**Hand-over: acid circulation pump, after the visit to the wet-bench builder**

They build wafer cleaning benches and need an air-driven PTFE bellows pump to circulate hot acids, bases and peroxide mixtures (HF, HCl, H2SO4, H2O2, NH4OH) through a filter and back to the bath. We expect 300 a year.

What it must do:
- 10 L/min at no more than 60 strokes a minute. Pulses are acceptable, as the bench has a damper.
- Clean dry air at 0.2 to 0.4 MPa. On 0.2 MPa it must still give 0.12 MPa at the outlet and draw against 20 kPa of suction.
- Liquid at 10 to 100 °C. Every pressure wall must bear the full air supply.
- Only virgin fluoropolymer may touch the liquid.
- It runs round the clock. Wear parts may be changed once a year.

What it must fit:
- A drip tray with four M8 studs, 117 mm apart across the pump and 285 mm along it.
- Room for 360 mm length, 230 mm width and 230 mm height, without tubes and leads. One person lifts it in, so 10 kg at most.
- PFA tube 19 x 16 mm: inlet on one long side, outlet upward.
- Air from the bench's five-port valve. It has two outlets, pressurised in turn, and one or both may be used. Lines arrive on the inlet side, with R 1/4 taper fittings.
- The bench's 24 V controller shifts that valve. It needs an NPN signal near each end of the stroke, and a signal when liquid gets past the bellows.

Acid fumes and drips reach the whole outside.

We are a pump maker with our own turning, milling and assembly. Suppliers nearby do sheet work, welding, castings, forgings, mouldings, extrusions, springs and coatings.

The designer's answer:

## What the brief asks of the bellows

At 60 strokes a minute, 10 L/min needs 0.167 L a stroke. I aim for 0.20 L, or 50 strokes, because fewer strokes help the bellows: a year is still 50 x 525,600 = 26 million.

The bellows is 124 mm outside and 88 mm inside. On its mean diameter of 106 mm the area is 8,825 mm². The stroke is 27 mm between hard stops. The sensors switch about 2 mm short of each, so 23 mm gives 203 mL.

A narrower, longer bellows loses on the valves. Placed over their passages in the head, the two 36 mm cases reach 39.8 mm from the axis, so the bore must exceed 80 mm.

## Getting the bellows back on 0.2 MPa

Pulling back must overcome three forces at the rear stop:
- bellows: 20.3 N/mm x 13.5 mm = 274 N (the rate is an estimate, to be tested)
- suction: 0.02 MPa x 8,825 mm² = 177 N
- friction: about 90 N, estimated

That is about 540 N.

| Choice | Option | Result |
|---|---|---|
| Return | Spring | Needs 540 N or more throughout. Delivery falls to (1,703 - 274 - 90 - 540) / 8,825 = 0.09 MPa, under the 0.12 asked |
| Return | **Air piston on a shaft** | (74.9² - 19.9²) x π/4 x 0.2 = 820 N, and its cylinder is vented during delivery |
| Bellows | Two, working in turn | Smoother, but four valves and two clamped lips, for a smoothness not asked for |
| Bellows | **One** | Two valves, one lip |
| Valves | Wholly in the head | Head 30 mm longer, about 0.9 kg more PTFE |
| Valves | **Standing into the bellows** | Uses room that is there: 18.5 mm remains to the closed end at the front stop |

For delivery, air fills the barrel round the bellows. The shaft takes 312 mm² from the area, so the outlet sees (0.2 x 8,513 - 274 - 90) / 8,825 = 0.152 MPa before valve losses.

The piston lands on the dividing wall at the front. The drive plate lands on a boss of the same wall at the rear. The rear cover carries no drive load.

## Folds that live and folds that hold pressure

These pull against each other: thin webs flex well, thick ones bear air. Nine folds have 1.75 mm webs and full-round roots. At the front stop the whole air pressure can lie across them. There the inner gaps have closed by 13.5 of 14.4 mm, so the webs back each other.

I estimate that with 1.65 mm webs a free fold would bear 0.45 MPa at 85 °C but only 0.39 MPa at 100 °C, short of the supply. What a web bears goes with the square of its thickness, so 1.75 mm gives 0.39 x (1.75 / 1.65)² = 0.44 MPa at 100 °C. The outer gaps give up the room: they are 1.8 mm, and their roots are still rounder than those of the 1.6 mm inner gaps.

The price is a stiffer bellows, 17 x (1.75 / 1.65)³ = 20.3 N/mm, and 6% more strain at each stroke, which costs life. The roots still yield locally at 0.4 MPa. This is the design's weakest point: the roots must be made thicker or rounder until they stay below yield, and then only a hot life test settles it.

## Holding PTFE that creeps and grows

No sliding seal touches liquid. The bellows' lip, with a 0.2 mm bead, is pressed on the head by a split steel ring behind it. The barrel presses the ring, and four rods press the barrel.

Head and lip put about 52 mm of PTFE in the clamp. From 20 to 100 °C it grows 52 x 130e-6 x 80 = 0.54 mm. Plain nuts would overload it hot and go slack cold. Each rod therefore has a stack of twelve disc springs at both ends, which together follow by 2 mm and give way by 1.2 mm.

The rods pull 4 x 2.75 = 11 kN. Air at 0.4 MPa inside the 140 mm seal pushes back with 6.2 kN.

Barrel and ring stand 0.5 mm off the head so that the load goes to the lip. I expect tightening and creep to use about 0.46 mm of that, which is too thin a margin for an estimate: the gap must grow before release, with the O-ring's groove cut to suit. The front O-ring meanwhile goes from 12% squeeze to about 30%.

## Valves and tube joints

Both valves use the same case, poppet and spring. The suction seat is in the head and the discharge seat in the tip of its case. The poppet lifts 5 mm. The narrowest way is the spring's 14 mm bore, 154 mm².

Nothing keys a poppet's direction, so the volume test must catch a wrong one. The valves crack at about 3 kPa and will not stop a siphon. A tube opened below the bath's level could pour out hot acid, so two hand-operated diaphragm valves of virgin PFA and PTFE, chosen for 0.4 MPa at 100 °C, go in the box with each pump. The manual has one fitted in each tube, between bath and pump. They are shut only while a tube is opened, because peroxide mixtures shut in between them give off gas. Some gas, perhaps 40 mL, can stay above the discharge valve and cuts the volume of each stroke: between 0.12 MPa at the outlet and 20 kPa of suction it swells by 40 x (0.22 / 0.08 - 1) = 70 mL. The discharge valve needs an inlet at the top of the bellows.

Port bodies and tube sleeves seal on 45° cones, pressed home by threads. There is 1 mm left to retighten under the port collar and 2.5 mm under the union nut.

## Knowing the stroke and a cracked bellows

A steel flag on the piston passes 1.4 mm under two inductive sensors. The leak probe looks into the barrel 59 mm below the axis. The barrel's air way enters 26 mm above the axis, so a pool wets the probe first.

## Pieces and how 300 a year are made

| Pieces | Material | Process | What it asks |
|---|---|---|---|
| Head | PTFE | turn, mill | threads with run-outs |
| Bellows | PTFE | turn, groove from both sides | bore wide enough for the tool |
| Port bodies, valve cases, poppets | PTFE | turn; mill flats and flutes | thread reliefs |
| Sleeves, union nuts, valve springs | PFA | turn; mill flats, cut helix | closed end rings on the spring |
| Drive housing | aluminium A356 | sand-cast, machine, coat | 1° draft, fillets, stock on faces |
| End plate | aluminium 6061-T6 | mill, coat | round inside corners |
| Barrel | aluminium 6061-T6 | turn, coat | groove that backs its ring |
| Piston, drive plate | aluminium 6061-T6 | turn, drill, anodise | lead-ins for the piston's seal |
| Shaft; tie rods | stainless 316; 304 | turn | fits in one chucking |
| Foot, ring and clamp halves, bush retainer | stainless 304 | laser, bend, drill | stock gauges |
| Flag | stainless 430, magnetic | laser, bend | holes clear of bends |
| Guide bush | carbon-filled PTFE | turn | sunk flange |
| Rear cover, sensor housing | PP | mill | cutter radii |
| Nut caps, 2,400 a year | HDPE | injection-mould | even wall, draft |

The housing joins flange, cylinder, feet and port bosses. Milled from solid, most of the block would be chips, and 300 a year do not carry a die-casting tool.

Bought: FKM O-rings, guide tape, disc springs, sensors, leak probe, clip, standard fasteners and the tubes' shut-off valves.

## Putting it together

1. Screw port bodies into the head; add sleeves, union nuts and valves.
2. Screw the shaft to the drive plate. Lay both split rings round the bellows' necks and screw the plate on.
3. Seat the bellows in the head; add the barrel.
4. Fit bush, seals and probe in the housing and slide it over the shaft.
5. Add end plate, foot and rods. Tighten crosswise until each spring stack is 12.6 mm high.
6. Fit piston, flag, sensors, cover and leads.
7. Test for leaks and stroke volume, retighten, fit the caps. Pack the two shut-off valves with the pump.

## Verdict on each target

The two shut-off valves are packed loose for the bench's tubes, so the model leaves them out.

| Target | Verdict |
|---|---|
| 10 L/min at 60 strokes or fewer | Missed if 40 mL of gas stays: (203 - 70) mL x 60 = 8 L/min. Swept volume alone needs 50; a higher valve inlet and the speed on 0.2 MPa are to be tested |
| 0.12 MPa out on 0.2 | Not yet shown in flow: 0.152 before valve losses, which may take 0.032 at 10 L/min and are to be measured |
| 20 kPa suction on 0.2 | Likewise: (820 - 274 - 90) / 8,825 = 52 kPa before valve losses, which may take 32 |
| Walls bear 0.4 MPa, 10 to 100 °C | Not shown: at 100 °C a free fold is estimated to bear 0.44, but its roots yield locally at 0.4 and must change before the hot life test settles it |
| Only virgin fluoropolymer wetted | Met: PTFE and PFA |
| A year round the clock | Not shown: in 26 million strokes the piston's and shaft's bare O-rings rub 26 million x 2 x 23 mm = 1,200 km on dry air. PTFE-faced seals must replace them; these and the bellows are then to be tested |
| M8 studs 117 x 285 | Met: open slots, studs 10 mm out from their inner ends |
| 360 x 230 x 230 mm | Met: 319 x 201 x 202.5 |
| 10 kg | Met: 8.27 kg |
| Tube and air connections | Met: 19 x 16 sleeve fittings; two Rp 1/4 on the inlet side |
| Stroke and leak signals | Met: two NPN sensors, one probe |
| Fumes and drips | Missed on bare stainless, which HCl and HF attack: foot, tie rods and small screws need a fluoropolymer coat or covers. To be tested: these, coated aluminium, plastics, capped rod ends |

design.py (build123d, millimetres) builds the pieces and their assembly, and ends with product, the parts list, where each made piece names the folder of its shop programs. Its other words: bodies: what moves as one, the first standing still; joins: how the copies of a body hold; joints: a tree, each at 0 in the pose drawn; holds_by: the pair that keeps a setting, or hand, or load; flexible: thin and springy; stops: copies that meet at the end of a range; springs: their two ends; cables: drawn only; order: each copy with the way it comes from, and how far; show: about six seconds of the product at work; along: threaded on before the wire is fixed; yearly: how many are made in a year; spec: the ratings, loads, sizes and flows of such a product; harnesses: wires and cables with their ends, holds and runs, cut to length. Part 1 of 2:

FILE: design.py
"""Air-driven single-bellows PTFE chemical pump: 0.2 L a stroke, 10 L/min on 0.2 to 0.4 MPa of air.

A piece on the pump's axis has its z along that axis, toward the drive end, and its y upward.
Turned outlines are lists of (diameter, z); grooves are (diameter, from z, to z).
"""
from math import radians, tan

from build123d import *


# Stack
AXIS_Z, PLATE_W, ROD_PITCH, ROD_HOLE = 84, 148, 120, 10
END_T, END_CHAMFER, END_LIFT = 16, 13, 4
HEAD_D, HEAD_L = 144, 56
JOINT_X = END_T + HEAD_L
FLANGE_X, FLANGE_T, FLANGE_R = 167, 20, 14
CYLINDER_D, HOUSING_L, COVER_T, COVER_CHAMFER = 98, 76, 8, 0.8
STROKE = 27  # from stop to stop; the sensors switch about 2 short of each
SPIGOT_D, SPIGOT_L, BOSS_D, BOSS_CHAMFER = 100, 3, 84, 0.8
DOWEL, DOWEL_D, DOWEL_L, DOWEL_HOLE = (0, -35), 6, 16, (6.3, 8.2)  # keeps the ports square to the feet
HEAD_OUTSIDE = [(SPIGOT_D - 0.2, -SPIGOT_L), (SPIGOT_D - 0.2, 0), (HEAD_D, 0), (HEAD_D, HEAD_L)]
RODS = [(a * ROD_PITCH / 2, b * ROD_PITCH / 2) for b in (1, -1) for a in (-1, 1)]

# Feet, slotted for M8 bolts
SLOT_W, SLOT_L, SLOT_PITCH = 10, 18, 117
FOOT_T, FOOT_L, FOOT_BEND_R, FOOT_CORNER_R = 3.04, 64, 4, 2
LEG_W, LEG_H, LEG_R, LEG_PLAY, LEG_STEP = 142, 38, 5, 0.5, 6
TOE_W, TOE_T, TOE_L, TOE_R = 31, 6.5, 70, 4

# Liquid ports: sleeve fittings for PFA tube 19 x 16
TUBE_D, BORE = 19, 16
PORT_Z, PORT_SEAT, PORT_SPOT_D = 29, 69, 38
COLLAR_D, COLLAR_L, COLLAR_FLATS, FLATS_L = 36, 25, 32, 12
NUT_FLATS, NUT_SIDES, NUT_D, NUT_L, NUT_DEPTH, NUT_Z = 41, 8, 43.5, 22, 14, 27.5
PORT_PITCH, STUD_M, UNION_M, STUD_L, UNION_L = 2, 27, 30, 15, 14
CONE_TIP, CONE_SEAT = 17, 21  # port and sleeve seal on 45 degree cones, which their threads press home
TAKE_UP = 1  # under the collar, so that the port's cone can be retightened
NOSE_D, SOCKET_D, SOCKET_Z = STUD_M - 3, 22, 28
STUD_TAP, STUD_DRILL, PASSAGE_END = 19, 22.5, 17
THREAD_TIGHT = 0.15  # port studs and valve cases are this full on the flanks, and so lock in the head
PORT_TOP, NOSE_L = COLLAR_L + UNION_L, STUD_DRILL + (CONE_SEAT - CONE_TIP) / 2
PORT_STUD = [(CONE_TIP, -NOSE_L), (NOSE_D, (NOSE_D - CONE_TIP) / 2 - NOSE_L), (NOSE_D, -STUD_L),
             (STUD_M, 1.5 - STUD_L), (STUD_M, 0), (COLLAR_D, 0)]
PORT_UNION = [(COLLAR_D, COLLAR_L), (UNION_M, COLLAR_L), (UNION_M, PORT_TOP - 1.5), (UNION_M - 3, PORT_TOP)]
PORT_SOCKET = [(BORE, SOCKET_Z), (SOCKET_D, SOCKET_Z + (SOCKET_D - BORE) / 2), (SOCKET_D, PORT_TOP - 1.5), (SOCKET_D + 2, PORT_TOP)]
PORT_RELIEFS = [(NOSE_D, -3, 0), (UNION_M - 3, COLLAR_L, COLLAR_L + 3)]
# The sleeve slips out of its socket to be driven into the tube, which closes behind the bulge. The nut's cone squeezes
# the tube on the bulge; it is drawn as it stands on a tube, with 2.5 left to take up.
SLEEVE_D, WAIST_D, BULGE_D, SLEEVE_L = SOCKET_D - 0.2, 19, 21.5, 17.5
SLEEVE_Z = SOCKET_Z + (CONE_TIP - BORE) / 2
SLEEVE_NOSE = [(CONE_TIP, 0), (SLEEVE_D, (SLEEVE_D - CONE_TIP) / 2)]
SLEEVE_WAIST = [(SLEEVE_D, 5.5), (WAIST_D, 5.5), (WAIST_D, 10), (BULGE_D, 12.5)]
SLEEVE_TAPER = [(BULGE_D, 13.5), (BORE + 1.5, SLEEVE_L)]
NUT_OUTSIDE = [(NUT_D - 5, 0), (NUT_D, 2.5), (NUT_D, NUT_L - 3), (NUT_D - 6, NUT_L)]
NUT_CONE = [(BULGE_D + 2.8, NUT_DEPTH), (TUBE_D + 0.5, NUT_DEPTH + 6)]
NUT_MOUTH = [(TUBE_D + 0.5, NUT_L - 1.5), (TUBE_D + 3.5, NUT_L)]
NUT_RELIEF = (UNION_M + 0.5, NUT_DEPTH - 3, NUT_DEPTH)

# Check valves
SUCTION, DISCHARGE = (-21, -6), (6, 21)
CASE_D, CASE_BORE, CASE_M, CASE_PITCH, CASE_TIP = 36, 27, 33, 1.5, 6
POCKET_L, POCKET_TAP, VALVE_ROOM, SEAT_D, LIFT = 14, 11.5, 38, 18, 5
KEY_D, KEY_L, KEY_PITCH = 4, 2.5, 27  # holes for a pin spanner
POPPET_D, POPPET_T, POPPET_CUP, FLUTE_W, FLUTE_ANGLE = 20, 6, 21.6, 9.525, 32
SPRING_D, SPRING_BORE, SPRING_PITCH, SPRING_GAP, SPRING_TURNS, PRELOAD = 21, 14, 7, 4, 4, 3  # the liquid passes between the coils
SPRING_L = VALVE_ROOM - POPPET_T + PRELOAD
SPRING_END = (SPRING_L - SPRING_TURNS * SPRING_PITCH - SPRING_GAP) / 2
CASE_ROOF = VALVE_ROOM - POCKET_L
CASE_L = CASE_ROOF + CASE_TIP
CASE_OUTSIDE = [(CASE_M - 2, -POCKET_L), (CASE_M - 2, 1 - POCKET_TAP), (CASE_M, 2 - POCKET_TAP), (CASE_M, 0),
                (CASE_D, 0), (CASE_D, CASE_L - 1), (CASE_D - 2, CASE_L)]
CASE_INSIDE = [(CASE_BORE, -POCKET_L), (CASE_BORE, CASE_ROOF), (SEAT_D, CASE_ROOF), (BORE, CASE_ROOF + 1), (BORE, CASE_L)]
CASE_RELIEF = (CASE_M - 2, -2.5, 0)
POPPET_L, FLUTE_R = VALVE_ROOM - LIFT, (POPPET_D + FLUTE_W) / 2 + 0.1
VALVE_WAY_L = HEAD_L - PORT_Z + BORE / 4
POPPET_OUTSIDE = [(SEAT_D - 6, -3), (POPPET_D, 1), (POPPET_D, 3), (CASE_BORE - 0.3, 3), (CASE_BORE - 0.3, POPPET_L)]

# Bellows, as turned and at mid-stroke; z = 0 on the floor of the head's ring groove
BELLOWS_D, BELLOWS_BORE, FOLDS, FOLD_WALL, FOLD_TIP = 124, 88, 9, 1.75, 2.5
OUTER_GAP, INNER_GAP = 1.8, 1.6  # at the front stop the webs back each other against the air; full-round roots, against fatigue
LIP_T, RIM_T, CROWN_T, LIP_SEAT_D = 5, 5, 13.5, BELLOWS_D + 0.2
NECK_D, FRONT_NECK_L, ROOT_R = 94, 7.5, 0.75
BEAD_H = 0.2  # the sealing bead on the lip, drawn before the rods press it flat
BEAD = [(98, BEAD_H), (99, 0), (103, 0), (104, BEAD_H)]
RING_D, RING_PLAY, RING_BORE, RING_T, RING_SINK = 131, 0.4, 97, 6.35, 4
SETTLE = 0.5  # barrel and ring stand off the head, so that the rods press on the bellows' lip
DISC_T, HUB_D, HUB_L, SHAFT_SINK = 6, 40, 4, 2  # drive plate
CLAMP_T, CLAMP_PCD, SPLIT, SPACER_D, SPACER_HOLE = 4.76, 110, 0.4, 7, 7.2
FOLD_PITCH = 2 * FOLD_WALL + OUTER_GAP + INNER_GAP
FOLDS_Z = LIP_T + FRONT_NECK_L
BELLOWS_X, DISC_X = JOINT_X - RING_SINK - LIP_T, FLANGE_X - STROKE / 2 - DISC_T
BELLOWS_L = DISC_X - BELLOWS_X
INNER_FOLDS = [(BELLOWS_D - 2 * FOLD_TIP, z, z + INNER_GAP) for z in (FOLDS_Z + FOLD_WALL + k * FOLD_PITCH for k in range(FOLDS))]
OUTER_FOLDS = [(BELLOWS_BORE + 2 * FOLD_TIP, z - OUTER_GAP, z) for z in (FOLDS_Z + k * FOLD_PITCH for k in range(1, FOLDS))]
NECKS = [(NECK_D, LIP_T, FOLDS_Z), (NECK_D, FOLDS_Z + FOLDS * FOLD_PITCH - OUTER_GAP, BELLOWS_L - RIM_T)]
LIP_Z, RING_SEAT_Z = HEAD_L - RING_SINK - LIP_T, HEAD_L - RING_SINK - SETTLE
HEAD_RECESS = [(LIP_SEAT_D, LIP_Z), (LIP_SEAT_D, RING_SEAT_Z), (RING_D, RING_SEAT_Z), (RING_D, HEAD_L)]
CLAMP_SCREWS = [tuple(p.position)[:2] for p in PolarLocations(CLAMP_PCD / 2, 6, 30)]
DISC_OUTSIDE = [(HUB_D - 1.1, -HUB_L), (HUB_D - 0.1, 0.5 - HUB_L), (HUB_D - 0.1, 0), (BELLOWS_D, 0), (BELLOWS_D, DISC_T)]

# Barrel
BARREL_D, BAND_L = 138, 9
BARREL_BORE, BARREL_SINK, BARREL_SEAT_D = 127, 2, BARREL_D + 0.2
CORD, GLAND_W, GLAND_L, FRONT_GLAND_D, REAR_GLAND_D = 2.5, 3.4, 2, 140, 135  # face seals, backed by their grooves' outer walls
FRONT_GLAND_L = 2.2  # from the head's face, before the rods close the joint by 0.25 and more
BARREL_L = FLANGE_X + BARREL_SINK - JOINT_X
BARREL_OUTSIDE = [(HEAD_D - 1, SETTLE), (HEAD_D, SETTLE + 0.5), (HEAD_D, BAND_L - 1), (HEAD_D - 2, BAND_L),
                  (BARREL_D + 2, BAND_L), (BARREL_D, BAND_L + 2), (BARREL_D, BARREL_L - 0.5), (BARREL_D - 1, BARREL_L)]
BARREL_INSIDE = [(RING_D + 0.6, SETTLE), (RING_D, SETTLE + 0.5), (RING_D, RING_T - RING_SINK),
                 (BARREL_BORE, RING_T - RING_SINK), (BARREL_BORE, BARREL_L)]

# Drive housing; z = 0 on the face toward the barrel
DRAFT, BLEND_R, BOSS_BLEND_R, EDGE_R, STOCK = 1, 3, 4, 1.5, 2.5
AIR_Y, AIR_Z, AIR_BOSS_R = 26, 28, 10
AIR_M, AIR_PITCH, AIR_CORE, AIR_TAP, AIR_DRILL = 13.157, 1.337, 11.5, 14, 17  # ISO 7-1 Rp 1/4, for fittings with R 1/4 taper threads
AIR_WAY_D, AIR_WAY_X = 8, -48
AIR_WAYS = [(AIR_Y, 29), (-AIR_Y, 50)]  # upper port to the barrel, lower to the cylinder
PROBE_Y, PROBE_Z, PROBE_BOSS_R, PROBE_L, PROBE_FLATS = -59, 27, 9, 38, 10
PROBE_M, PROBE_PITCH, PROBE_CORE, PROBE_TAP, PROBE_DRILL, PROBE_WAY_D = 9.728, 0.907, 8.6, 9, 12, 5  # Rp 1/8
NOTCH_W, NOTCH_L, NOTCH_R = 7, 13, 2.5
PAD_Y, PAD_Z, PAD_R = 47, 24, 5
RIB_W, RIB_Y, RIB_Z, RIB_R, RIB_SCREW_Y, RIB_SCREW_Z = 14, 61, 36, 3.5, 56, 32.5
SPOT_D, SPOT_L = 23.6, 1  # spot faces under the rod washers
FLOOR_Z, PISTON_D, CYLINDER_BORE, BUSH_D, BUSH_LEAD = 10, 75, 75.6, 30, 0.8
STOP_D = 54  # the boss on the dividing wall that stops the drive plate, so that the cover takes no load
GUIDE_W, GUIDE_T, GUIDE_Z = 5.6, 1.5, 37  # the piston rides on a PTFE ring, clear of the casting
FEED_GROOVE, SEAL_GROOVE = (84, FLOOR_Z, 35), (80, 44, 48)
GUIDE_GROOVE = (PISTON_D + 2 * GUIDE_T, GUIDE_Z, GUIDE_Z + GUIDE_W)
FLAG_SLOT_W, FLAG_SLOT_Z, VENT_W, VENT_L = 14, 49.5, 10, 2
CLIP_Y, CLIP_Z, CLIP_T, CLIP_R, CLIP_BORE = -10, 10, 2, 4.3, 5.6
COVER_SCREWS = [tuple(p.position)[:2] for p in PolarLocations(43, 6)]
BUSH_SCREWS = [tuple(p.position)[:2] for p in PolarLocations(21.5, 3, 90)]
COVER_TAP, BUSH_TAP = (10, 12.5), (6, 7.5)  # depths of thread and drill

# Shaft, bush and piston; the bush is in the drive housing's frame
SHAFT_D, SHAFT_PLAY, PIN_D, SHAFT_M, SHAFT_KEY, SHAFT_TAP, SHAFT_OUT = 20, 0.08, 12, 10, 5, (15, 19), 3.5
BUSH_FLANGE_D, BUSH_FLANGE_Z, BUSH_FRONT, BUSH_REAR, RETAINER_D, RETAINER_T = 36, 7.5, 0.5, 32.5, 53, 3.04
BUSH_OUTSIDE = [(BUSH_D - 1, BUSH_FRONT), (BUSH_D - 0.06, BUSH_FRONT + 1), (BUSH_D - 0.06, BUSH_FLANGE_Z),
                (BUSH_FLANGE_D - 0.3, BUSH_FLANGE_Z), (BUSH_FLANGE_D - 0.3, FLOOR_Z), (BUSH_D - 0.5, FLOOR_Z), (BUSH_D - 0.5, BUSH_REAR)]
BUSH_GROOVE, ROD_GROOVE = (26.8, 3, 5.8), (25, 14, 18)
PISTON_L, WEB_Z, WEB_T, PISTON_PLAY, CUP_D, LAND_D, RECESS_D = 40, 24, 8, 0.1, 56, 62, 44
PULLERS, PULLER_TAP = [(-30, 0), (30, 0)], (8, 10.5)  # two M4 screws draw the piston out
PISTON_X = FLANGE_X + FLOOR_Z + STROKE / 2
PISTON_OUTSIDE = [(LAND_D, 0), (LAND_D, 0.5), (PISTON_D - 1.2, 0.5), (PISTON_D - PISTON_PLAY, 1.5),
                  (PISTON_D - PISTON_PLAY, PISTON_L - 0.5), (PISTON_D - 1.2, PISTON_L)]
PISTON_FRONT = [(CUP_D, 0), (CUP_D, WEB_Z), (PIN_D + 4, WEB_Z), (PIN_D + 4, WEB_Z + 1.2), (PIN_D, WEB_Z + 1.2), (PIN_D, WEB_Z + WEB_T)]
PISTON_REAR = [(RECESS_D, WEB_Z + WEB_T), (RECESS_D, PISTON_L)]
SHAFT_X = DISC_X + DISC_T - SHAFT_SINK
SHOULDER_Z = PISTON_X + WEB_Z - SHAFT_X
PIN_Z = SHOULDER_Z + WEB_T - 1
SHAFT_L = PISTON_X + PISTON_L + SHAFT_OUT - SHAFT_X
SHAFT_OUTSIDE = [(SHAFT_D - 1, 0), (SHAFT_D - SHAFT_PLAY, 0.5), (SHAFT_D - SHAFT_PLAY, SHOULDER_Z - 1.5),
                 (SHAFT_D - 1.2, SHOULDER_Z), (PIN_D - 0.04, SHOULDER_Z), (PIN_D - 0.04, PIN_Z), (SHAFT_M, PIN_Z),
                 (SHAFT_M, SHAFT_L - 1), (SHAFT_M - 2, SHAFT_L)]
SHAFT_RELIEF = (SHAFT_M - 2, PIN_Z, PIN_Z + 2.5)

# Stroke sensing
HOOD_W, HOOD_H, HOOD_Z, HOOD_R = 22, 25, 28, 3
TUNNEL_W, TUNNEL_H, RIB_PLAY = RIB_W + 0.1, 6.2, 0.7
HOOD_PIN, HOOD_PIN_D, HOOD_PIN_L = (-7, 62), 3, 10  # the cover holds the housing's rear end down by it
SENSORS_Z = (41.5, 71.5)
SENSOR_D, SENSOR_HOLE, SENSOR_L, BOOT_L, SET_SCREW_Y = 6.5, 6.6, 18, 5.5, 62
SENSOR_Y, LEDGE_BORE = 54, 5  # each sensor stands on a ledge, 1.4 over the flag's tab
FLAG_W, FLAG_T, FLAG_R, FLAG_ROOT, FLAG_KNEE = 10, 1.21, 1.3, 22, 47.5
FLAG_RISE, FLAG_RUN, FLAG_TAB = 35, 5.5, 4.7  # only the short level tab comes within the sensors' range
FLAG_Y = FLAG_KNEE + FLAG_RUN * tan(radians(FLAG_RISE))
FLAG_INSIDE = [(FLAG_ROOT, 0), (FLAG_KNEE, 0), (FLAG_Y, -FLAG_RUN), (FLAG_Y, -FLAG_RUN - FLAG_TAB)]
FLAG_SCREWS, FLAG_TAP = [(0, 26), (0, 33)], (8, 10)
RELIEF_W, RELIEF_H, RELIEF_Y, RELIEF_L, RELIEF_R = 15, 34, 35.5, 5.5, 3.5  # room for the flag in the cover
COVER_ROOMS = [(PISTON_D + 2, 0, 2), (24, 0, RELIEF_L)]  # and for the piston and its nut
LEAD_D = 2.6

# Tie rods and caps
ROD_D = 9.525
ROD_M, ROD_THREAD_PITCH, ROD_OUT, ROD_END_L, ROD_THREAD_L = 8, 1.25, 29, 32, 18
ROD_SEAT_X = FLANGE_X + FLANGE_T - SPOT_L
ROD_L = ROD_SEAT_X + 2 * ROD_OUT
ROD_END = [(ROD_M - 2, 0), (ROD_M, 1), (ROD_M, ROD_END_L), (ROD_D, ROD_END_L + 1)]
CAP_D, CAP_L, CAP_R = 23, 32, 6
CAP_WALL, CAP_BOSS_Z = 1.8, 22
WASHER_T, DISC_SPRING_D, DISC_SPRING_T = 1.6, 18, 12.6  # a rod's two stacks follow the PTFE by 2 and give way to it by 1.2

CORE = {3: 2.5, 4: 3.3, 8: 6.8}
CLEAR = {3: 3.4, 4: 4.5, 8: 9}
SUNK = 2.24  # ISO 10642 head, in thread diameters
UP = (Align.CENTER, Align.CENTER, Align.MIN)
CUT = Mode.SUBTRACT
SLOPE = tan(radians(DRAFT))
PORTS = [Plane((-PORT_SEAT, 0, PORT_Z), (0, 0, 1), (-1, 0, 0)).location, Plane((0, PORT_SEAT, PORT_Z), (0, 0, 1), (0, 1, 0)).location]
CLIP_SEAT = Pos(PLATE_W / 2 - CLIP_Z * SLOPE, CLIP_Y, CLIP_Z) * Rot(0, 90 - DRAFT, 0)
HOOD_SCREWS = [Pos(side * HOOD_W / 2, RIB_SCREW_Y, RIB_SCREW_Z) * Rot(0, side * 90, 0) for side in (-1, 1)]
AIR_X = AIR_Z * SLOPE - PLATE_W / 2


def turned(outside, inside=None):
    """Revolves what lies between two outlines."""
    inside = inside or [(0, outside[0][1]), (0, outside[-1][1])]
    with BuildSketch(Plane.XZ) as half:
        Polygon(*[(d / 2, z) for d, z in outside + inside[::-1]], align=None)
    revolve(half.sketch, Axis.Z)


def disc(d, z0, z1, mode=Mode.ADD):
    with Locations((0, 0, z0)):
        Cylinder(d / 2, z1 - z0, align=UP, mode=mode)


def bore(d, z0, z1):
    disc(d, z0, z1, CUT)


def groove(d, z0, z1):
    """An outside groove, down to d."""
    with BuildSketch(Plane.XY.offset(z0)) as ring:
        Circle(HEAD_D)
        Circle(d / 2, mode=CUT)
    extrude(ring.sketch, z1 - z0, mode=CUT)


def gland(d, z0, z1):
    """A groove for an O-ring in a face, d across its outer wall."""
    with BuildSketch(Plane.XY.offset(z0)) as ring:
        Circle(d / 2)
        Circle(d / 2 - GLAND_W, mode=CUT)
    extrude(ring.sketch, z1 - z0, mode=CUT)


def half_ring(d, thickness):
    """One of two halves that close round a neck of the bellows."""
    disc(d, 0, thickness)
    bore(RING_BORE, 0, thickness)
    split(bisect_by=Plane.ZX.offset(SPLIT / 2))


def drilled(d, depth):
    """A blind hole toward -z, with the drill's point."""
    bore(d, -depth, 0)
    with Locations((0, 0, -depth - 0.3 * d)):
        Cone(0, d / 2, 0.3 * d, align=UP, mode=CUT)


def tapped(m, thread, depth, core=None):
    drilled(core or CORE[m], depth)
    bore(m, -thread, 1)


def countersunk(m, depth):
    CounterSinkHole(CLEAR[m] / 2, SUNK * m / 2, depth, 90)


def make_end_plate():
    with BuildPart() as plate:
        with BuildSketch() as outline:
            with Locations((0, PLATE_W / 2)):
                Rectangle(PLATE_W, PLATE_W / 2 + AXIS_Z - END_LIFT, align=(Align.CENTER, Align.MAX))
            chamfer(outline.vertices().group_by(Axis.Y)[-1], END_CHAMFER)
        extrude(amount=END_T)
        bore(SPIGOT_D, END_T - SPIGOT_L, END_T)
        with Locations((*DOWEL, END_T - SPIGOT_L)):
            drilled(*DOWEL_HOLE)
        with BuildSketch():  # pocket for the foot's leg
            with Locations((0, -AXIS_Z)):
                RectangleRounded(LEG_W + 2 * LEG_PLAY, 2 * (LEG_H + LEG_PLAY), LEG_R + LEG_PLAY)
        extrude(amount=FOOT_T, mode=CUT)
        with Locations(*RODS):
            bore(ROD_HOLE, 0, END_T)
    return plate.part


def make_foot():
    """Stands on z = 0, with its leg at x = 0."""
    with BuildPart() as foot:
        with BuildSketch(Plane.XZ) as side:
            Polygon((-LEG_STEP, 0), (FOOT_T, 0), (FOOT_T, LEG_H), (0, LEG_H), (0, FOOT_T), (-LEG_STEP, FOOT_T), align=None)
            fillet(side.vertices().sort_by_distance((0, FOOT_T))[0], FOOT_BEND_R)
            fillet(side.vertices().sort_by_distance((FOOT_T, 0))[0], FOOT_BEND_R + FOOT_T)
        extrude(amount=LEG_W / 2, both=True)
        fillet(foot.edges().filter_by(Axis.X).group_by(Axis.Z)[-1], LEG_R)
        with BuildSketch() as sole:
            with Locations((-FOOT_L, 0)):
                Rectangle(FOOT_L - LEG_STEP, PLATE_W, align=(Align.MIN, Align.CENTER))
                fillet(sole.vertices().group_by(Axis.X)[0], FOOT_CORNER_R)
                with GridLocations(0, SLOT_PITCH, 1, 2):
                    SlotOverall(2 * SLOT_L, SLOT_W, mode=CUT)
        extrude(amount=FOOT_T)
        with Locations(*[on_axis(0, *rod) for rod in RODS[2:]]):
            bore(CLEAR[ROD_M], 0, FOOT_T)
    return foot.part


def make_pump_head():
    with BuildPart() as head:
        turned(HEAD_OUTSIDE, [(0, -SPIGOT_L), (0, LIP_Z)] + HEAD_RECESS)
        disc(BOSS_D, 0, HEAD_L)
        chamfer(head.edges().group_by(Axis.Z)[-1].sort_by(SortBy.RADIUS)[0], BOSS_CHAMFER)
        with Locations(Pos(*DOWEL, -SPIGOT_L) * Rot(180, 0, 0)):
            drilled(*DOWEL_HOLE)
        with Locations(*PORTS):
            bore(PORT_SPOT_D, -TAKE_UP, HEAD_D / 2 - PORT_SEAT + 1)
            bore(STUD_M, -STUD_TAP, 0)
            bore(STUD_M - PORT_PITCH, -STUD_DRILL, 0)
            drilled(BORE, PORT_SEAT - PASSAGE_END)
            with Locations((0, 0, -STUD_DRILL)):
                CounterSinkHole(BORE / 2, CONE_SEAT / 2, BORE / 2, 90)
        with Locations((*SUCTION, HEAD_L), (*DISCHARGE, HEAD_L)):
            bore(CASE_M, -POCKET_TAP, 0)
            bore(CASE_M - CASE_PITCH, -POCKET_L, 0)
            drilled(BORE, VALVE_WAY_L)
        with Locations((*SUCTION, HEAD_L - POCKET_L - 2)):
            Cone(SEAT_D / 2 - 2, SEAT_D / 2, 2, align=UP, mode=CUT)
    return head.part


def make_port_body():
    with BuildPart() as body:
        turned(PORT_STUD + PORT_UNION, [(BORE, PORT_STUD[0][1])] + PORT_SOCKET)
        for relief in PORT_RELIEFS:
            groove(*relief)
        with Locations((0, 0, COLLAR_L - FLATS_L)), PolarLocations(COLLAR_FLATS / 2, 2, 90):
            Box(COLLAR_D, COLLAR_D, FLATS_L, align=(Align.MIN, Align.CENTER, Align.MIN), mode=CUT)
    return body.part


def make_tube_sleeve():
    with BuildPart() as sleeve:
        turned(SLEEVE_NOSE + SLEEVE_WAIST + SLEEVE_TAPER)
        bore(BORE, 0, SLEEVE_L)
    return sleeve.part


def make_union_nut():
    with BuildPart() as nut:
        turned(NUT_OUTSIDE, [(UNION_M, 0), (UNION_M, NUT_DEPTH)] + NUT_CONE + NUT_MOUTH)
        bore(*NUT_RELIEF)
        with BuildSketch():
            RegularPolygon(NUT_FLATS / 2, NUT_SIDES, major_radius=False)
        extrude(amount=NUT_L, mode=Mode.INTERSECT)
    return nut.part


def make_valve_case():
    with BuildPart() as case:
        turned(CASE_OUTSIDE, CASE_INSIDE)
        groove(*CASE_RELIEF)
        with Locations((0, 0, CASE_L)), PolarLocations(KEY_PITCH / 2, 2):
            drilled(KEY_D, KEY_L)
    return case.part


def make_poppet():
    """A cone with four wings, which guide it, cage the spring and limit the lift."""
    with BuildPart() as poppet:
        turned(POPPET_OUTSIDE)
        bore(POPPET_CUP, POPPET_T, POPPET_L)
        with BuildSketch():
            with BuildLine(mode=Mode.PRIVATE):
                way = CenterArc((0, 0), FLUTE_R, -FLUTE_ANGLE / 2, FLUTE_ANGLE)
            with PolarLocations(0, 4):
                SlotArc(way, FLUTE_W)
        extrude(amount=POPPET_L, mode=CUT)
    return poppet.part


def make_valve_spring():
    """A coil between two closed end rings, at its free length; the case shortens it by the preload."""
    radius = (SPRING_D + SPRING_BORE) / 4
    with BuildPart() as gap:
        with BuildLine():
            Helix(SPRING_PITCH, SPRING_PITCH, radius)
        with BuildSketch(Plane.XZ), Locations((radius, 0)):
            Rectangle((SPRING_D - SPRING_BORE) / 2 + 1, SPRING_GAP)
        sweep(is_frenet=True)
    with BuildPart() as spring:
        disc(SPRING_D, 0, SPRING_L)
        bore(SPRING_BORE, 0, SPRING_L)
        for k in range(SPRING_TURNS):
            add(Pos(0, 0, SPRING_END + SPRING_GAP / 2 + k * SPRING_PITCH) * gap.part, mode=CUT)
    return spring.part


def make_bellows():
    with BuildPart() as bellows:
        with BuildSketch(Plane.XZ):
            outline = [(BELLOWS_BORE, BEAD_H), *BEAD, (BELLOWS_D, BEAD_H), (BELLOWS_D, BELLOWS_L), (0, BELLOWS_L),
                       (0, BELLOWS_L - CROWN_T), (BELLOWS_BORE, BELLOWS_L - CROWN_T)]
            Polygon(*[(d / 2, z) for d, z in outline], align=None)
            with Locations(*[(d / 2, z) for d, z, _ in OUTER_FOLDS]):
                SlotOverall(BELLOWS_D / 4, OUTER_GAP, align=Align.MIN, mode=CUT)
            with Locations(*[(d / 2, z) for d, _, z in INNER_FOLDS]):
                SlotOverall(BELLOWS_D / 4, INNER_GAP, align=Align.MAX, mode=CUT)
            for d, z0, z1 in NECKS:
                with Locations((d / 2, z0)):
                    RectangleRounded(BELLOWS_D / 4, z1 - z0, ROOT_R, align=Align.MIN, mode=CUT)
        revolve(axis=Axis.Z)
        bore(HUB_D, BELLOWS_L - HUB_L, BELLOWS_L)
        with Locations(*CLAMP_SCREWS):
            bore(SPACER_HOLE, BELLOWS_L - RIM_T, BELLOWS_L)
    return bellows.part


def make_retaining_ring():
    """In two halves, so that it bears on the whole lip."""
    with BuildPart() as half:
        half_ring(RING_D - RING_PLAY, RING_T)
    return half.part


def make_clamp_half():
    with BuildPart() as half:
        half_ring(BELLOWS_D, CLAMP_T)
        with Locations(*CLAMP_SCREWS[:3]):
            bore(4, 0, CLAMP_T)
    return half.part


def make_drive_plate():
    with BuildPart() as plate:
        turned(DISC_OUTSIDE)
        bore(SHAFT_D, DISC_T - SHAFT_SINK, DISC_T)
        with Locations(Pos(0, 0, -HUB_L) * Rot(180, 0, 0)):
            countersunk(8, HUB_L + DISC_T)
        with Locations(*[(*at, DISC_T) for at in CLAMP_SCREWS]):
            countersunk(4, DISC_T)
    return plate.part


def make_shaft():
    with BuildPart() as shaft:
        turned(SHAFT_OUTSIDE)
        groove(*SHAFT_RELIEF)
        with Locations(Rot(180, 0, 0)):
            tapped(8, *SHAFT_TAP)
        with Locations((0, 0, SHAFT_L)):
            drilled(SHAFT_KEY, SHAFT_KEY + 1)
        with BuildSketch(Plane.XY.offset(SHAFT_L)):  # a hex key holds the shaft while an offset ring spanner turns the nut
            RegularPolygon(SHAFT_KEY / 2 + 0.02, 6, major_radius=False)
        extrude(amount=-SHAFT_KEY, mode=CUT)
    return shaft.part


def make_barrel():
    with BuildPart() as barrel:
        turned(BARREL_OUTSIDE, BARREL_INSIDE)
        gland(FRONT_GLAND_D, 0, FRONT_GLAND_L)
    return barrel.part


def housing_body():
    """The drive housing's cast outside, with its stock under the feet and on the rib."""
    sole = -AXIS_Z - STOCK - 1
    with BuildPart() as body:
        with BuildSketch(), Locations((-PLATE_W / 2, AIR_Y), (-PLATE_W / 2, -AIR_Y)):
            Rectangle(PLATE_W / 2, 2 * AIR_BOSS_R + 2, align=(Align.MIN, Align.CENTER))
        extrude(amount=AIR_Z + AIR_BOSS_R, taper=DRAFT)
        fillet(body.edges().filter_by(Axis.X).group_by(Axis.Z)[-1], AIR_BOSS_R)
        with BuildSketch(), Locations((0, PROBE_Y + PROBE_BOSS_R)):
            SlotCenterToCenter(2 * PROBE_BOSS_R, 2 * PROBE_BOSS_R, 90)
        extrude(amount=PROBE_Z, taper=DRAFT)
        with BuildSketch(), Locations((0, RIB_Y + HOOD_Z * SLOPE)):
            Rectangle(RIB_W + 2 * STOCK, HOOD_W, align=(Align.CENTER, Align.MAX))
        extrude(amount=RIB_Z + STOCK, taper=DRAFT)
        Cone(CYLINDER_D / 2 + HOUSING_L * SLOPE, CYLINDER_D / 2, HOUSING_L, align=UP)
        fillet(body.new_edges, BOSS_BLEND_R)
        with BuildSketch(), Locations((0, sole)), GridLocations(PLATE_W - TOE_W, 0, 2, 1):
            Rectangle(TOE_W, TOE_T - AXIS_Z - sole, align=(Align.CENTER, Align.MIN))
        extrude(amount=TOE_L, taper=DRAFT)
        with BuildSketch(Plane.XZ.offset(-sole)) as slots:
            with Locations((0, TOE_L)), GridLocations(SLOT_PITCH, 0, 2, 1):
                Trapezoid(SLOT_W + 0.5, SLOT_L, 90 - DRAFT, rotation=180, align=(Align.CENTER, Align.MIN))
            fillet(slots.vertices().group_by(Axis.Y)[0], SLOT_W / 2 - 0.5)
        extrude(amount=-2 * TOE_T, mode=CUT)
        fillet(body.edges().filter_by(Axis.Y).filter_by_position(Axis.Z, TOE_L - 1, TOE_L + 1), TOE_R)
        with BuildSketch() as flange:
            with Locations((0, sole)):
                Rectangle(PLATE_W, PLATE_W / 2 - sole, align=(Align.CENTER, Align.MIN))
            fillet(flange.vertices().group_by(Axis.Y)[-1], FLANGE_R)
        rim = extrude(flange.sketch, FLANGE_T, taper=DRAFT, mode=Mode.PRIVATE).faces().sort_by(Axis.Z)[-1].outer_wire()
        extrude(amount=FLANGE_T, taper=DRAFT)
        level = lambda: body.edges().filter_by_position(Axis.Z, FLANGE_T - 0.001, FLANGE_T + 0.001)
        fillet([edge for edge in level() if rim.distance_to(edge @ 0.5) > 0.1], BLEND_R)
        fillet([edge for edge in level() if rim.distance_to(edge @ 0.5) < 0.1 and edge.center().Y > -AXIS_Z], EDGE_R)
        with BuildSketch(Plane.XY.offset(FLANGE_T + BLEND_R)), Locations((0, RIB_Y + 1)):
            Rectangle(NOTCH_W, 2 * NOTCH_L, align=(Align.CENTER, Align.MIN))
        notch = extrude(amount=-NOTCH_L - BLEND_R, taper=DRAFT, mode=Mode.PRIVATE).solid()
        add(notch.fillet(NOTCH_R, notch.edges().sort_by(Axis.Z)[:8]), mode=CUT)
    return body.part


def pad_outline():
    """What is milled away on top of the cylinder, round the rib, in x and z."""
    with BuildSketch() as pad:
        with Locations((0, PAD_Z - 1)):
            Rectangle(CYLINDER_D, HOUSING_L, align=(Align.CENTER, Align.MIN))
        RectangleRounded(RIB_W, 2 * RIB_Z, RIB_R - RIB_PLAY, mode=CUT)
        fillet(pad.vertices().group_by(Axis.Y)[0].sort_by(Axis.X)[1:3], PAD_R)
    return pad.sketch


def make_drive_housing():
    with BuildPart() as housing:
        add(housing_body())
        split(bisect_by=Plane.ZX.offset(-AXIS_Z))
        extrude(Plane.XZ.offset(-PAD_Y) * pad_outline(), -HOOD_H, mode=CUT)
        bore(BARREL_SEAT_D, 0, BARREL_SINK)
        disc(STOP_D, 0, BARREL_SINK)
        gland(REAR_GLAND_D, BARREL_SINK, BARREL_SINK + GLAND_L)
        bore(CYLINDER_BORE, FLOOR_Z, HOUSING_L)
        bore(BUSH_FLANGE_D, BUSH_FLANGE_Z, FLOOR_Z)
        with Locations((0, 0, BUSH_FLANGE_Z)):
            CounterSinkHole(BUSH_D / 2, BUSH_D / 2 + BUSH_LEAD, FLOOR_Z, 90)
        for ring in (FEED_GROOVE, GUIDE_GROOVE, SEAL_GROOVE):
            bore(*ring)
        with Locations((0, CYLINDER_D / 2, FLAG_SLOT_Z)):
            Box(FLAG_SLOT_W, CYLINDER_D / 2, HOUSING_L, align=UP, mode=CUT)
        with Locations((0, -CYLINDER_D / 2, HOUSING_L - VENT_L)):
            Box(VENT_W, CYLINDER_D / 2, VENT_L, align=UP, mode=CUT)
        with Locations(*RODS):
            bore(ROD_HOLE, 0, FLANGE_T)
            bore(SPOT_D, FLANGE_T - SPOT_L, HOUSING_L)
        with Locations(*[(*at, HOUSING_L) for at in COVER_SCREWS], CLIP_SEAT):
            tapped(4, *COVER_TAP)
        with Locations(*[(*at, FLOOR_Z) for at in BUSH_SCREWS]):
            tapped(3, *BUSH_TAP)
        for y, depth in AIR_WAYS:
            with Locations(Pos(AIR_X, y, AIR_Z) * Rot(0, -90, 0)):
                tapped(AIR_M, AIR_TAP, AIR_DRILL, AIR_CORE)
                drilled(AIR_WAY_D, depth)
        with Locations(Pos(AIR_WAY_X, AIR_Y) * Rot(180, 0, 0)):
            drilled(AIR_WAY_D - 1, AIR_Z)
        with Locations((0, PROBE_Y, PROBE_Z)):
            tapped(PROBE_M, PROBE_TAP, PROBE_DRILL, PROBE_CORE)
            bore(PROBE_WAY_D, -PROBE_Z, 0)
        with Locations(HOOD_SCREWS[0]):
            bore(3, -HOOD_W, 0)
    return housing.part


def make_guide_bush():
    with BuildPart() as bush:
        turned(BUSH_OUTSIDE)
        bore(SHAFT_D, 0, BUSH_REAR)
        bore(*ROD_GROOVE)
        groove(*BUSH_GROOVE)
    return bush.part


def make_bush_retainer():
    """Is screwed down on the housing, over the bush's sunken flange."""
    with BuildPart() as retainer:
        disc(RETAINER_D, 0, RETAINER_T)
        bore(BUSH_D, 0, RETAINER_T)
        with Locations(*BUSH_SCREWS):
            bore(CLEAR[3], 0, RETAINER_T)
    return retainer.part


def make_piston():
    with BuildPart() as piston:
        turned(PISTON_OUTSIDE, PISTON_FRONT + PISTON_REAR)
        with Locations(*[(*at, PISTON_L) for at in FLAG_SCREWS]):
            tapped(3, *FLAG_TAP)
        with Locations(*[(*at, PISTON_L) for at in PULLERS]):
            tapped(4, *PULLER_TAP)
    return piston.part


def make_flag():
    with BuildPart() as flag:
        with BuildSketch(Plane.YZ):
            with BuildLine():
                FilletPolyline(*FLAG_INSIDE, radius=FLAG_R)
                offset(amount=FLAG_T, side=Side.LEFT)
            make_face()
        extrude(amount=FLAG_W / 2, both=True)
        with Locations(*FLAG_SCREWS):
            bore(CLEAR[3], 0, FLAG_T)
    return flag.part


def cover_outline():
    with BuildSketch() as outline:
        Circle(CYLINDER_D / 2)
        RectangleRounded(HOOD_W, PAD_Y + HOOD_H, HOOD_R, align=(Align.CENTER, Align.MIN))
        fillet(outline.vertices().filter_by_position(Axis.Y, PAD_Y, CYLINDER_D / 2), PAD_R)
    return outline.sketch


def relief_outline():
    with BuildSketch() as outline:
        with Locations((0, RELIEF_Y)):
            RectangleRounded(RELIEF_W, RELIEF_H, RELIEF_R)
    return outline.sketch


def make_rear_cover():
    with BuildPart() as cover:
        extrude(cover_outline(), COVER_T)
        chamfer(cover.edges().group_by(Axis.Z)[-1], COVER_CHAMFER)
        extrude(relief_outline(), RELIEF_L, mode=CUT)
        for room in COVER_ROOMS:
            bore(*room)
        with Locations(HOOD_PIN):
            bore(HOOD_PIN_D + 0.1, 0, RELIEF_L)
        with Locations(*COVER_SCREWS):
            bore(CLEAR[4], 0, COVER_T)
    return cover.part


def make_sensor_housing():
    """In the drive housing's frame."""
    with BuildPart() as hood:
        with Locations((0, PAD_Y, HOOD_Z)):
            Box(HOOD_W, HOOD_H, HOUSING_L - HOOD_Z, align=(Align.CENTER, Align.MIN, Align.MIN))
            fillet(hood.edges().group_by(Axis.Y)[-1].sort_by(Axis.Z)[:3], HOOD_R)
            Box(TUNNEL_W, 2 * TUNNEL_H, HOUSING_L, align=UP, mode=CUT)
        with BuildSketch(Plane.XZ):
            RectangleRounded(TUNNEL_W, 2 * (RIB_Z + RIB_PLAY), RIB_R)
        extrude(amount=-RIB_Y - RIB_PLAY, mode=CUT)
        with Locations(*[Pos(0, PAD_Y, z) * Rot(-90, 0, 0) for z in SENSORS_Z]):
            bore(LEDGE_BORE, 0, HOOD_H)
            bore(SENSOR_HOLE, SENSOR_Y - PAD_Y, HOOD_H)
        with Locations((*HOOD_PIN, HOUSING_L)):
            drilled(HOOD_PIN_D - 0.05, HOOD_PIN_L / 2)
        with Locations(*[Pos(0, SET_SCREW_Y, z) * Rot(0, 90, 0) for z in SENSORS_Z]):
            bore(4, 0, HOOD_W)
        with Locations(*HOOD_SCREWS):
            countersunk(3, HOOD_W / 2)
    return hood.part


def make_tie_rod():
    with BuildPart() as rod:
        turned(ROD_END + [(d, ROD_L - z) for d, z in reversed(ROD_END)])
    return rod.part


def make_nut_cap():
    roof = CAP_L - CAP_WALL
    with BuildPart() as cap:
        Cone(CAP_D / 2, CAP_D / 2 - CAP_L * SLOPE, CAP_L, align=UP)
        fillet(cap.edges().sort_by(Axis.Z)[-1], CAP_R)
        offset(amount=-CAP_WALL, openings=cap.faces().sort_by(Axis.Z)[0])
        with BuildSketch(Plane.XY.offset(roof + 0.5)):
            Circle(ROD_M / 2 + CAP_WALL)
        extrude(amount=CAP_BOSS_Z - roof - 0.5, taper=DRAFT)
        fillet(cap.new_edges, CAP_WALL / 3)
        bore(ROD_M, 0, roof)
    return cap.part


def make_screw(m, length, head):
    """ISO 4762 "cap", ISO 7380 "button", ISO 10642 "sunk" or ISO 4026 "set"."""
    top = {"cap": m, "button": 0.55 * m}.get(head, 0)
    with BuildPart() as screw:
        disc(m, -length, 0)
        if head == "sunk":
            turned([(m, (1 - SUNK) * m / 2), (SUNK * m, 0)])
        elif top:
            disc({"cap": 1.75, "button": 1.9}[head] * m, 0, top)
            fillet(screw.edges().sort_by(Axis.Z)[-1], {"cap": 0.1, "button": 0.45}[head] * m)
        with BuildSketch(Plane.XY.offset(top)):
            RegularPolygon({"cap": 0.375, "set": 0.25}.get(head, 0.31) * m, 6, major_radius=False)
        extrude(amount=-0.45 * m, mode=CUT)
    return screw.part


def make_nut(m, flats, height):
    with BuildPart() as nut:
        with BuildSketch():
            RegularPolygon(flats / 2, 6, major_radius=False)
        extrude(amount=height)
        bore(m, 0, height)
    return nut.part


def make_washer(hole, d, thickness):
    with BuildPart() as washer:
        disc(d, 0, thickness)
        bore(hole, 0, thickness)
    return washer.part


def make_dowel(d, length):
    with BuildPart() as dowel:
        disc(d, 0, length)
    return dowel.part


def make_guide_ring():
    """A length of tape, curled into its groove with the gap on top."""
    with BuildPart() as ring:
        add(make_washer(PISTON_D, PISTON_D + 2 * GUIDE_T, GUIDE_W - 0.1))
        Box(3, PISTON_D, GUIDE_W, align=(Align.CENTER, Align.MIN, Align.MIN), mode=CUT)
    return ring.part


def make_o_ring(inside, cord):
    with BuildPart() as ring:
        Torus((inside + cord) / 2, cord / 2)
    return ring.part


def make_sensor():
    with BuildPart() as sensor:
        disc(SENSOR_D, 0, SENSOR_L)
        disc(LEAD_D + 0.4, 0, SENSOR_L + BOOT_L)
    return sensor.part


def make_leak_probe():
    with BuildPart() as probe:
        disc(3, BARREL_SINK - PROBE_Z, 0)
        disc(PROBE_M, -7, 0)
        disc(11, 0, 23)
        with BuildSketch(Plane.XY.offset(23)):
            RegularPolygon(PROBE_FLATS / 2, 6, major_radius=False)
        extrude(amount=12)
        disc(9, 23, PROBE_L)
    return probe.part


def make_cable_clip():
    """A P-clip that grips the three leads."""
    with BuildPart() as clip:
        with BuildSketch(Plane.YZ):
            with Locations((-5, 0)):
                Rectangle(5 - CLIP_Y, CLIP_T, align=Align.MIN)
            with Locations((-CLIP_Y, CLIP_R)):
                Circle(CLIP_R)
                Circle(CLIP_BORE / 2, mode=CUT)
        extrude(amount=5, both=True)
        bore(CLEAR[4], 0, CLIP_T)
    return clip.part


def on_axis(x, y=0, up=0):
    return Pos(x, y, AXIS_Z + up) * Plane.YZ.location


def point(x, y=0, up=0):
    return [x, y, AXIS_Z + up]

FLIP = Rot(180, 0, 0)
HEAD, HOUSING = on_axis(END_T), on_axis(FLANGE_X)
SEAT_X, ROOF_X = JOINT_X - POCKET_L, JOINT_X + CASE_ROOF
SEATS = [on_axis(SEAT_X, *SUCTION), on_axis(ROOF_X, *DISCHARGE) * FLIP]
ROD_SEATS = [on_axis(0, *rod) * FLIP for rod in RODS] + [on_axis(ROD_SEAT_X, *rod) for rod in RODS]
FLAG_X = PISTON_X + PISTON_L

if __name__ == "__main__":
    port_body, tube_sleeve, union_nut = make_port_body(), make_tube_sleeve(), make_union_nut()
    valve_case, poppet, valve_spring = make_valve_case(), make_poppet(), make_valve_spring()
    retaining_ring, clamp_half = make_retaining_ring(), make_clamp_half()
    tie_rod, nut_cap, sensor = make_tie_rod(), make_nut_cap(), make_sensor()
    assembly = Compound(children=[
        on_axis(0) * make_end_plate(),  # End plate-1
        Pos() * make_foot(),  # Foot-1
        HEAD * make_pump_head(),  # Pump head-1
        HEAD * Pos(*DOWEL, -SPIGOT_L - DOWEL_L / 2) * make_dowel(DOWEL_D, DOWEL_L),  # Head dowel-1
        *[HEAD * port * port_body for port in PORTS],  # Port body
        *[HEAD * port * Pos(0, 0, SLEEVE_Z) * tube_sleeve for port in PORTS],  # Tube sleeve
        *[HEAD * port * Pos(0, 0, NUT_Z) * union_nut for port in PORTS],  # Union nut
        *[on_axis(JOINT_X, *at) * valve_case for at in (SUCTION, DISCHARGE)],  # Valve case
        *[seat * poppet for seat in SEATS],  # Poppet
        *[seat * Pos(0, 0, POPPET_T - PRELOAD) * valve_spring for seat in SEATS],  # Valve spring
        on_axis(BELLOWS_X) * make_bellows(),  # Bellows-1
        *[on_axis(JOINT_X - RING_SINK) * Rot(0, 0, turn) * retaining_ring for turn in (0, 180)],  # Retaining ring
        *[on_axis(DISC_X - RIM_T - CLAMP_T) * Rot(0, 0, turn) * clamp_half for turn in (0, 180)],  # Clamp half
        *[on_axis(DISC_X - RIM_T, *at) * make_washer(4.3, SPACER_D, RIM_T) for at in CLAMP_SCREWS],  # Clamp spacer
        on_axis(DISC_X) * make_drive_plate(),  # Drive plate-1
        *[on_axis(DISC_X + DISC_T, *at) * make_screw(4, 16, "sunk") for at in CLAMP_SCREWS],  # Clamp screw
        on_axis(SHAFT_X) * make_shaft(),  # Shaft-1
        on_axis(DISC_X - HUB_L) * FLIP * make_screw(8, 20, "sunk"),  # Shaft screw-1
        on_axis(JOINT_X) * make_barrel(),  # Barrel-1
        on_axis(JOINT_X + FRONT_GLAND_L / 2) * make_o_ring(FRONT_GLAND_D - 2 * CORD, CORD),  # Front barrel seal-1
        on_axis(FLANGE_X + BARREL_SINK + GLAND_L / 2) * make_o_ring(REAR_GLAND_D - 2 * CORD, CORD),  # Rear barrel seal-1
        HOUSING * make_drive_housing(),  # Drive housing-1
        HOUSING * make_guide_bush(),  # Guide bush-1
        on_axis(FLANGE_X + sum(BUSH_GROOVE[1:]) / 2) * make_o_ring(26.5, 2),  # Bush seal-1
        on_axis(FLANGE_X + sum(ROD_GROOVE[1:]) / 2) * make_o_ring(19.5, 3),  # Shaft seal-1
        on_axis(FLANGE_X + FLOOR_Z) * make_bush_retainer(),  # Bush retainer-1
        *[HOUSING * Pos(*at, FLOOR_Z + RETAINER_T) * make_screw(3, 8, "cap") for at in BUSH_SCREWS],  # Bush screw
        on_axis(FLANGE_X + GUIDE_Z) * make_guide_ring(),  # Guide ring-1
        on_axis(FLANGE_X + sum(SEAL_GROOVE[1:]) / 2) * make_o_ring(74.5, 3),  # Piston seal-1
        on_axis(PISTON_X) * make_piston(),  # Piston-1
        on_axis(PISTON_X + WEB_Z + 0.6) * make_o_ring(PIN_D, 1.5),  # Hub seal-1
        on_axis(PISTON_X + WEB_Z + WEB_T) * make_washer(10.5, 20, 2),  # Piston washer-1
        on_axis(PISTON_X + WEB_Z + WEB_T + 2) * make_nut(SHAFT_M, 16, 8.4),  # Piston nut-1
        on_axis(FLAG_X) * make_flag(),  # Flag-1
        *[on_axis(FLAG_X + FLAG_T, *at) * make_screw(3, 8, "button") for at in FLAG_SCREWS],  # Flag screw
        HOUSING * make_sensor_housing(),  # Sensor housing-1
        HOUSING * Pos(*HOOD_PIN, HOUSING_L - HOOD_PIN_L / 2) * make_dowel(HOOD_PIN_D, HOOD_PIN_L),  # Housing dowel-1
        *[HOUSING * seat * make_screw(3, 10, "sunk") for seat in HOOD_SCREWS],  # Housing screw
        *[Pos(point(FLANGE_X + z, 0, SENSOR_Y)) * sensor for z in SENSORS_Z],  # Proximity sensor
        *[HOUSING * Pos(SENSOR_D / 2 + 8, SET_SCREW_Y, z) * Rot(0, 90, 0) * make_screw(4, 8, "set") for z in SENSORS_Z],  # Set screw
        on_axis(FLANGE_X + HOUSING_L) * make_rear_cover(),  # Rear cover-1
        *[HOUSING * Pos(*at, HOUSING_L + COVER_T) * make_screw(4, 16, "cap") for at in COVER_SCREWS],  # Cover screw
        HOUSING * Pos(0, PROBE_Y, PROBE_Z) * make_leak_probe(),  # Leak probe-1
        HOUSING * CLIP_SEAT * make_cable_clip(),  # Cable clip-1
        HOUSING * CLIP_SEAT * Pos(0, 0, CLIP_T) * make_screw(4, 10, "button"),  # Clip screw-1
        *[on_axis(-ROD_OUT, *at) * tie_rod for at in RODS],  # Tie rod
        *[seat * make_washer(8.4, 16, WASHER_T) for seat in ROD_SEATS],  # Rod washer
        *[seat * Pos(0, 0, WASHER_T) * make_washer(8.2, DISC_SPRING_D, DISC_SPRING_T) for seat in ROD_SEATS],  # Conical washer
        *[seat * Pos(0, 0, WASHER_T + DISC_SPRING_T) * make_nut(ROD_M, 13, 6.8) for seat in ROD_SEATS],  # Rod nut
        *[seat * nut_cap for seat in ROD_SEATS],  # Nut cap
    ])


def made(name, material, finish, *threads, **more):
    listed = [{"male": male, "d": d, "pitch": pitch, "from": list(a), "to": list(b)} for male, d, pitch, a, b in threads]
    return {name: {"folder": name.lower().replace(" ", "_"), "material": material, "finish": finish, "threads": listed, **more}}


def copies(name, count):
    return [f"{name}-{n + 1}" for n in range(count)]


def put(names, way, travel=60):
    return {"put": [names] if isinstance(names, str) else names, "from": way, "travel": travel}


GREEN, WHITE, MILKY, STEEL = "#0b7553 paint", "#f6f6f8 plastic", "#d9dcea translucent plastic", "stainless steel"
REAR, FRONT, FAR, NEAR, ABOVE, BELOW = [1, 0, 0], [-1, 0, 0], [0, 1, 0], [0, -1, 0], [0, 0, 1], [0, 0, -1]
SENSOR_TOP = SENSOR_Y + SENSOR_L + BOOT_L
CLIP_EYE = list((HOUSING * CLIP_SEAT * Pos(0, -CLIP_Y, CLIP_R)).position)
DELIVER, DRAW, REST = ([{"move": {valve: LIFT}, "seconds": 0.05}, {"move": {"stroke": end}, "seconds": 0.5}, {"move": {valve: 0}, "seconds": 0.05}]
                       for valve, end in (("discharge", -STROKE / 2), ("suction", STROKE / 2), ("suction", 0)))
product = {
    "name": "PTFE bellows chemical pump",
    "yearly": 300,
    "pieces": {
        **made("End plate", "aluminium 6061-T6", GREEN),
        **made("Foot", "stainless steel 304", STEEL),
        **made("Pump head", "PTFE", WHITE,
               *[(False, STUD_M, PORT_PITCH, port.position, (port * Pos(0, 0, -STUD_TAP)).position) for port in PORTS],
               *[(False, CASE_M, CASE_PITCH, (*at, HEAD_L), (*at, HEAD_L - POCKET_TAP)) for at in (SUCTION, DISCHARGE)]),
        **made("Port body", "PTFE", WHITE, (True, STUD_M, PORT_PITCH, (0, 0, -3), (0, 0, -STUD_L)),
               (True, UNION_M, PORT_PITCH, (0, 0, COLLAR_L + 3), (0, 0, PORT_TOP))),
        **made("Tube sleeve", "PFA", MILKY),
        **made("Union nut", "PFA", "#eceef6 plastic", (False, UNION_M, PORT_PITCH, (0, 0, 0), (0, 0, NUT_RELIEF[1]))),
        **made("Valve case", "PTFE", WHITE, (True, CASE_M, CASE_PITCH, (0, 0, CASE_RELIEF[1]), (0, 0, 1 - POCKET_TAP))),
        **made("Poppet", "PTFE", WHITE),
        **made("Valve spring", "PFA", WHITE),
        **made("Bellows", "PTFE", WHITE),
        **made("Retaining ring", "stainless steel 304", STEEL),
        **made("Clamp half", "stainless steel 304", STEEL),
        **made("Drive plate", "aluminium 6061-T6", "anodised aluminium"),
        **made("Shaft", "stainless steel 316", STEEL),
        **made("Barrel", "aluminium 6061-T6", GREEN),
        **made("Drive housing", "aluminium A356", GREEN),
        **made("Guide bush", "PTFE", "dark grey plastic"),  # carbon-filled PTFE
        **made("Bush retainer", "stainless steel 304", STEEL),
        **made("Piston", "aluminium 6061-T6", "anodised aluminium"),
        **made("Flag", "stainless steel 430", STEEL),
        **made("Rear cover", "PP", "#eef0f6 plastic"),
        **made("Sensor housing", "PP", MILKY),
        **made("Tie rod", "stainless steel 304", STEEL, (True, ROD_M, ROD_THREAD_PITCH, (0, 0, 0), (0, 0, ROD_THREAD_L)),
               (True, ROD_M, ROD_THREAD_PITCH, (0, 0, ROD_L), (0, 0, ROD_L - ROD_THREAD_L))),
        **made("Nut cap", "HDPE", MILKY, (False, ROD_M, ROD_THREAD_PITCH, (0, 0, CAP_BOSS_Z), (0, 0, CAP_L - CAP_WALL))),
        "Clamp screw": {"bought": "ISO10642 M4x16 with locking patch", "finish": STEEL},
        "Clamp spacer": {"bought": "spacer sleeve 7 x 4.3 x 5", "material": "stainless steel 303", "finish": STEEL, "grams": 1},
        "Head dowel": {"bought": "ISO2338 6x16", "finish": STEEL},
        "Housing dowel": {"bought": "ISO2338 3x10", "finish": STEEL},
        "Shaft screw": {"bought": "ISO10642 M8x20 with locking patch", "finish": STEEL},
        "Bush screw": {"bought": "ISO4762 M3x8 with locking patch", "finish": STEEL},
        "Flag screw": {"bought": "ISO7380 M3x8 with locking patch", "finish": STEEL},
        "Housing screw": {"bought": "ISO10642 M3x10 with locking patch", "finish": STEEL},
        "Set screw": {"bought": "ISO4026 M4x8 with locking patch", "finish": STEEL},
        "Cover screw": {"bought": "ISO4762 M4x16 with locking patch", "material": "stainless steel 304", "finish": GREEN},
        "Clip screw": {"bought": "ISO7380 M4x10 with locking patch", "finish": STEEL},
        "Piston washer": {"bought": "ISO7089 M10", "finish": STEEL},
        "Piston nut": {"bought": "ISO4032 M10 with locking patch", "finish": STEEL},
        "Rod washer": {"bought": "ISO7089 M8", "finish": STEEL},
        "Conical washer": {"bought": "twelve disc springs DIN 2093 18 x 8.2 x 1 in four opposed packs of three, 13.6 high when free, 2.75 kN as fitted",
                           "material": "stainless spring steel 301", "finish": STEEL, "grams": 19},
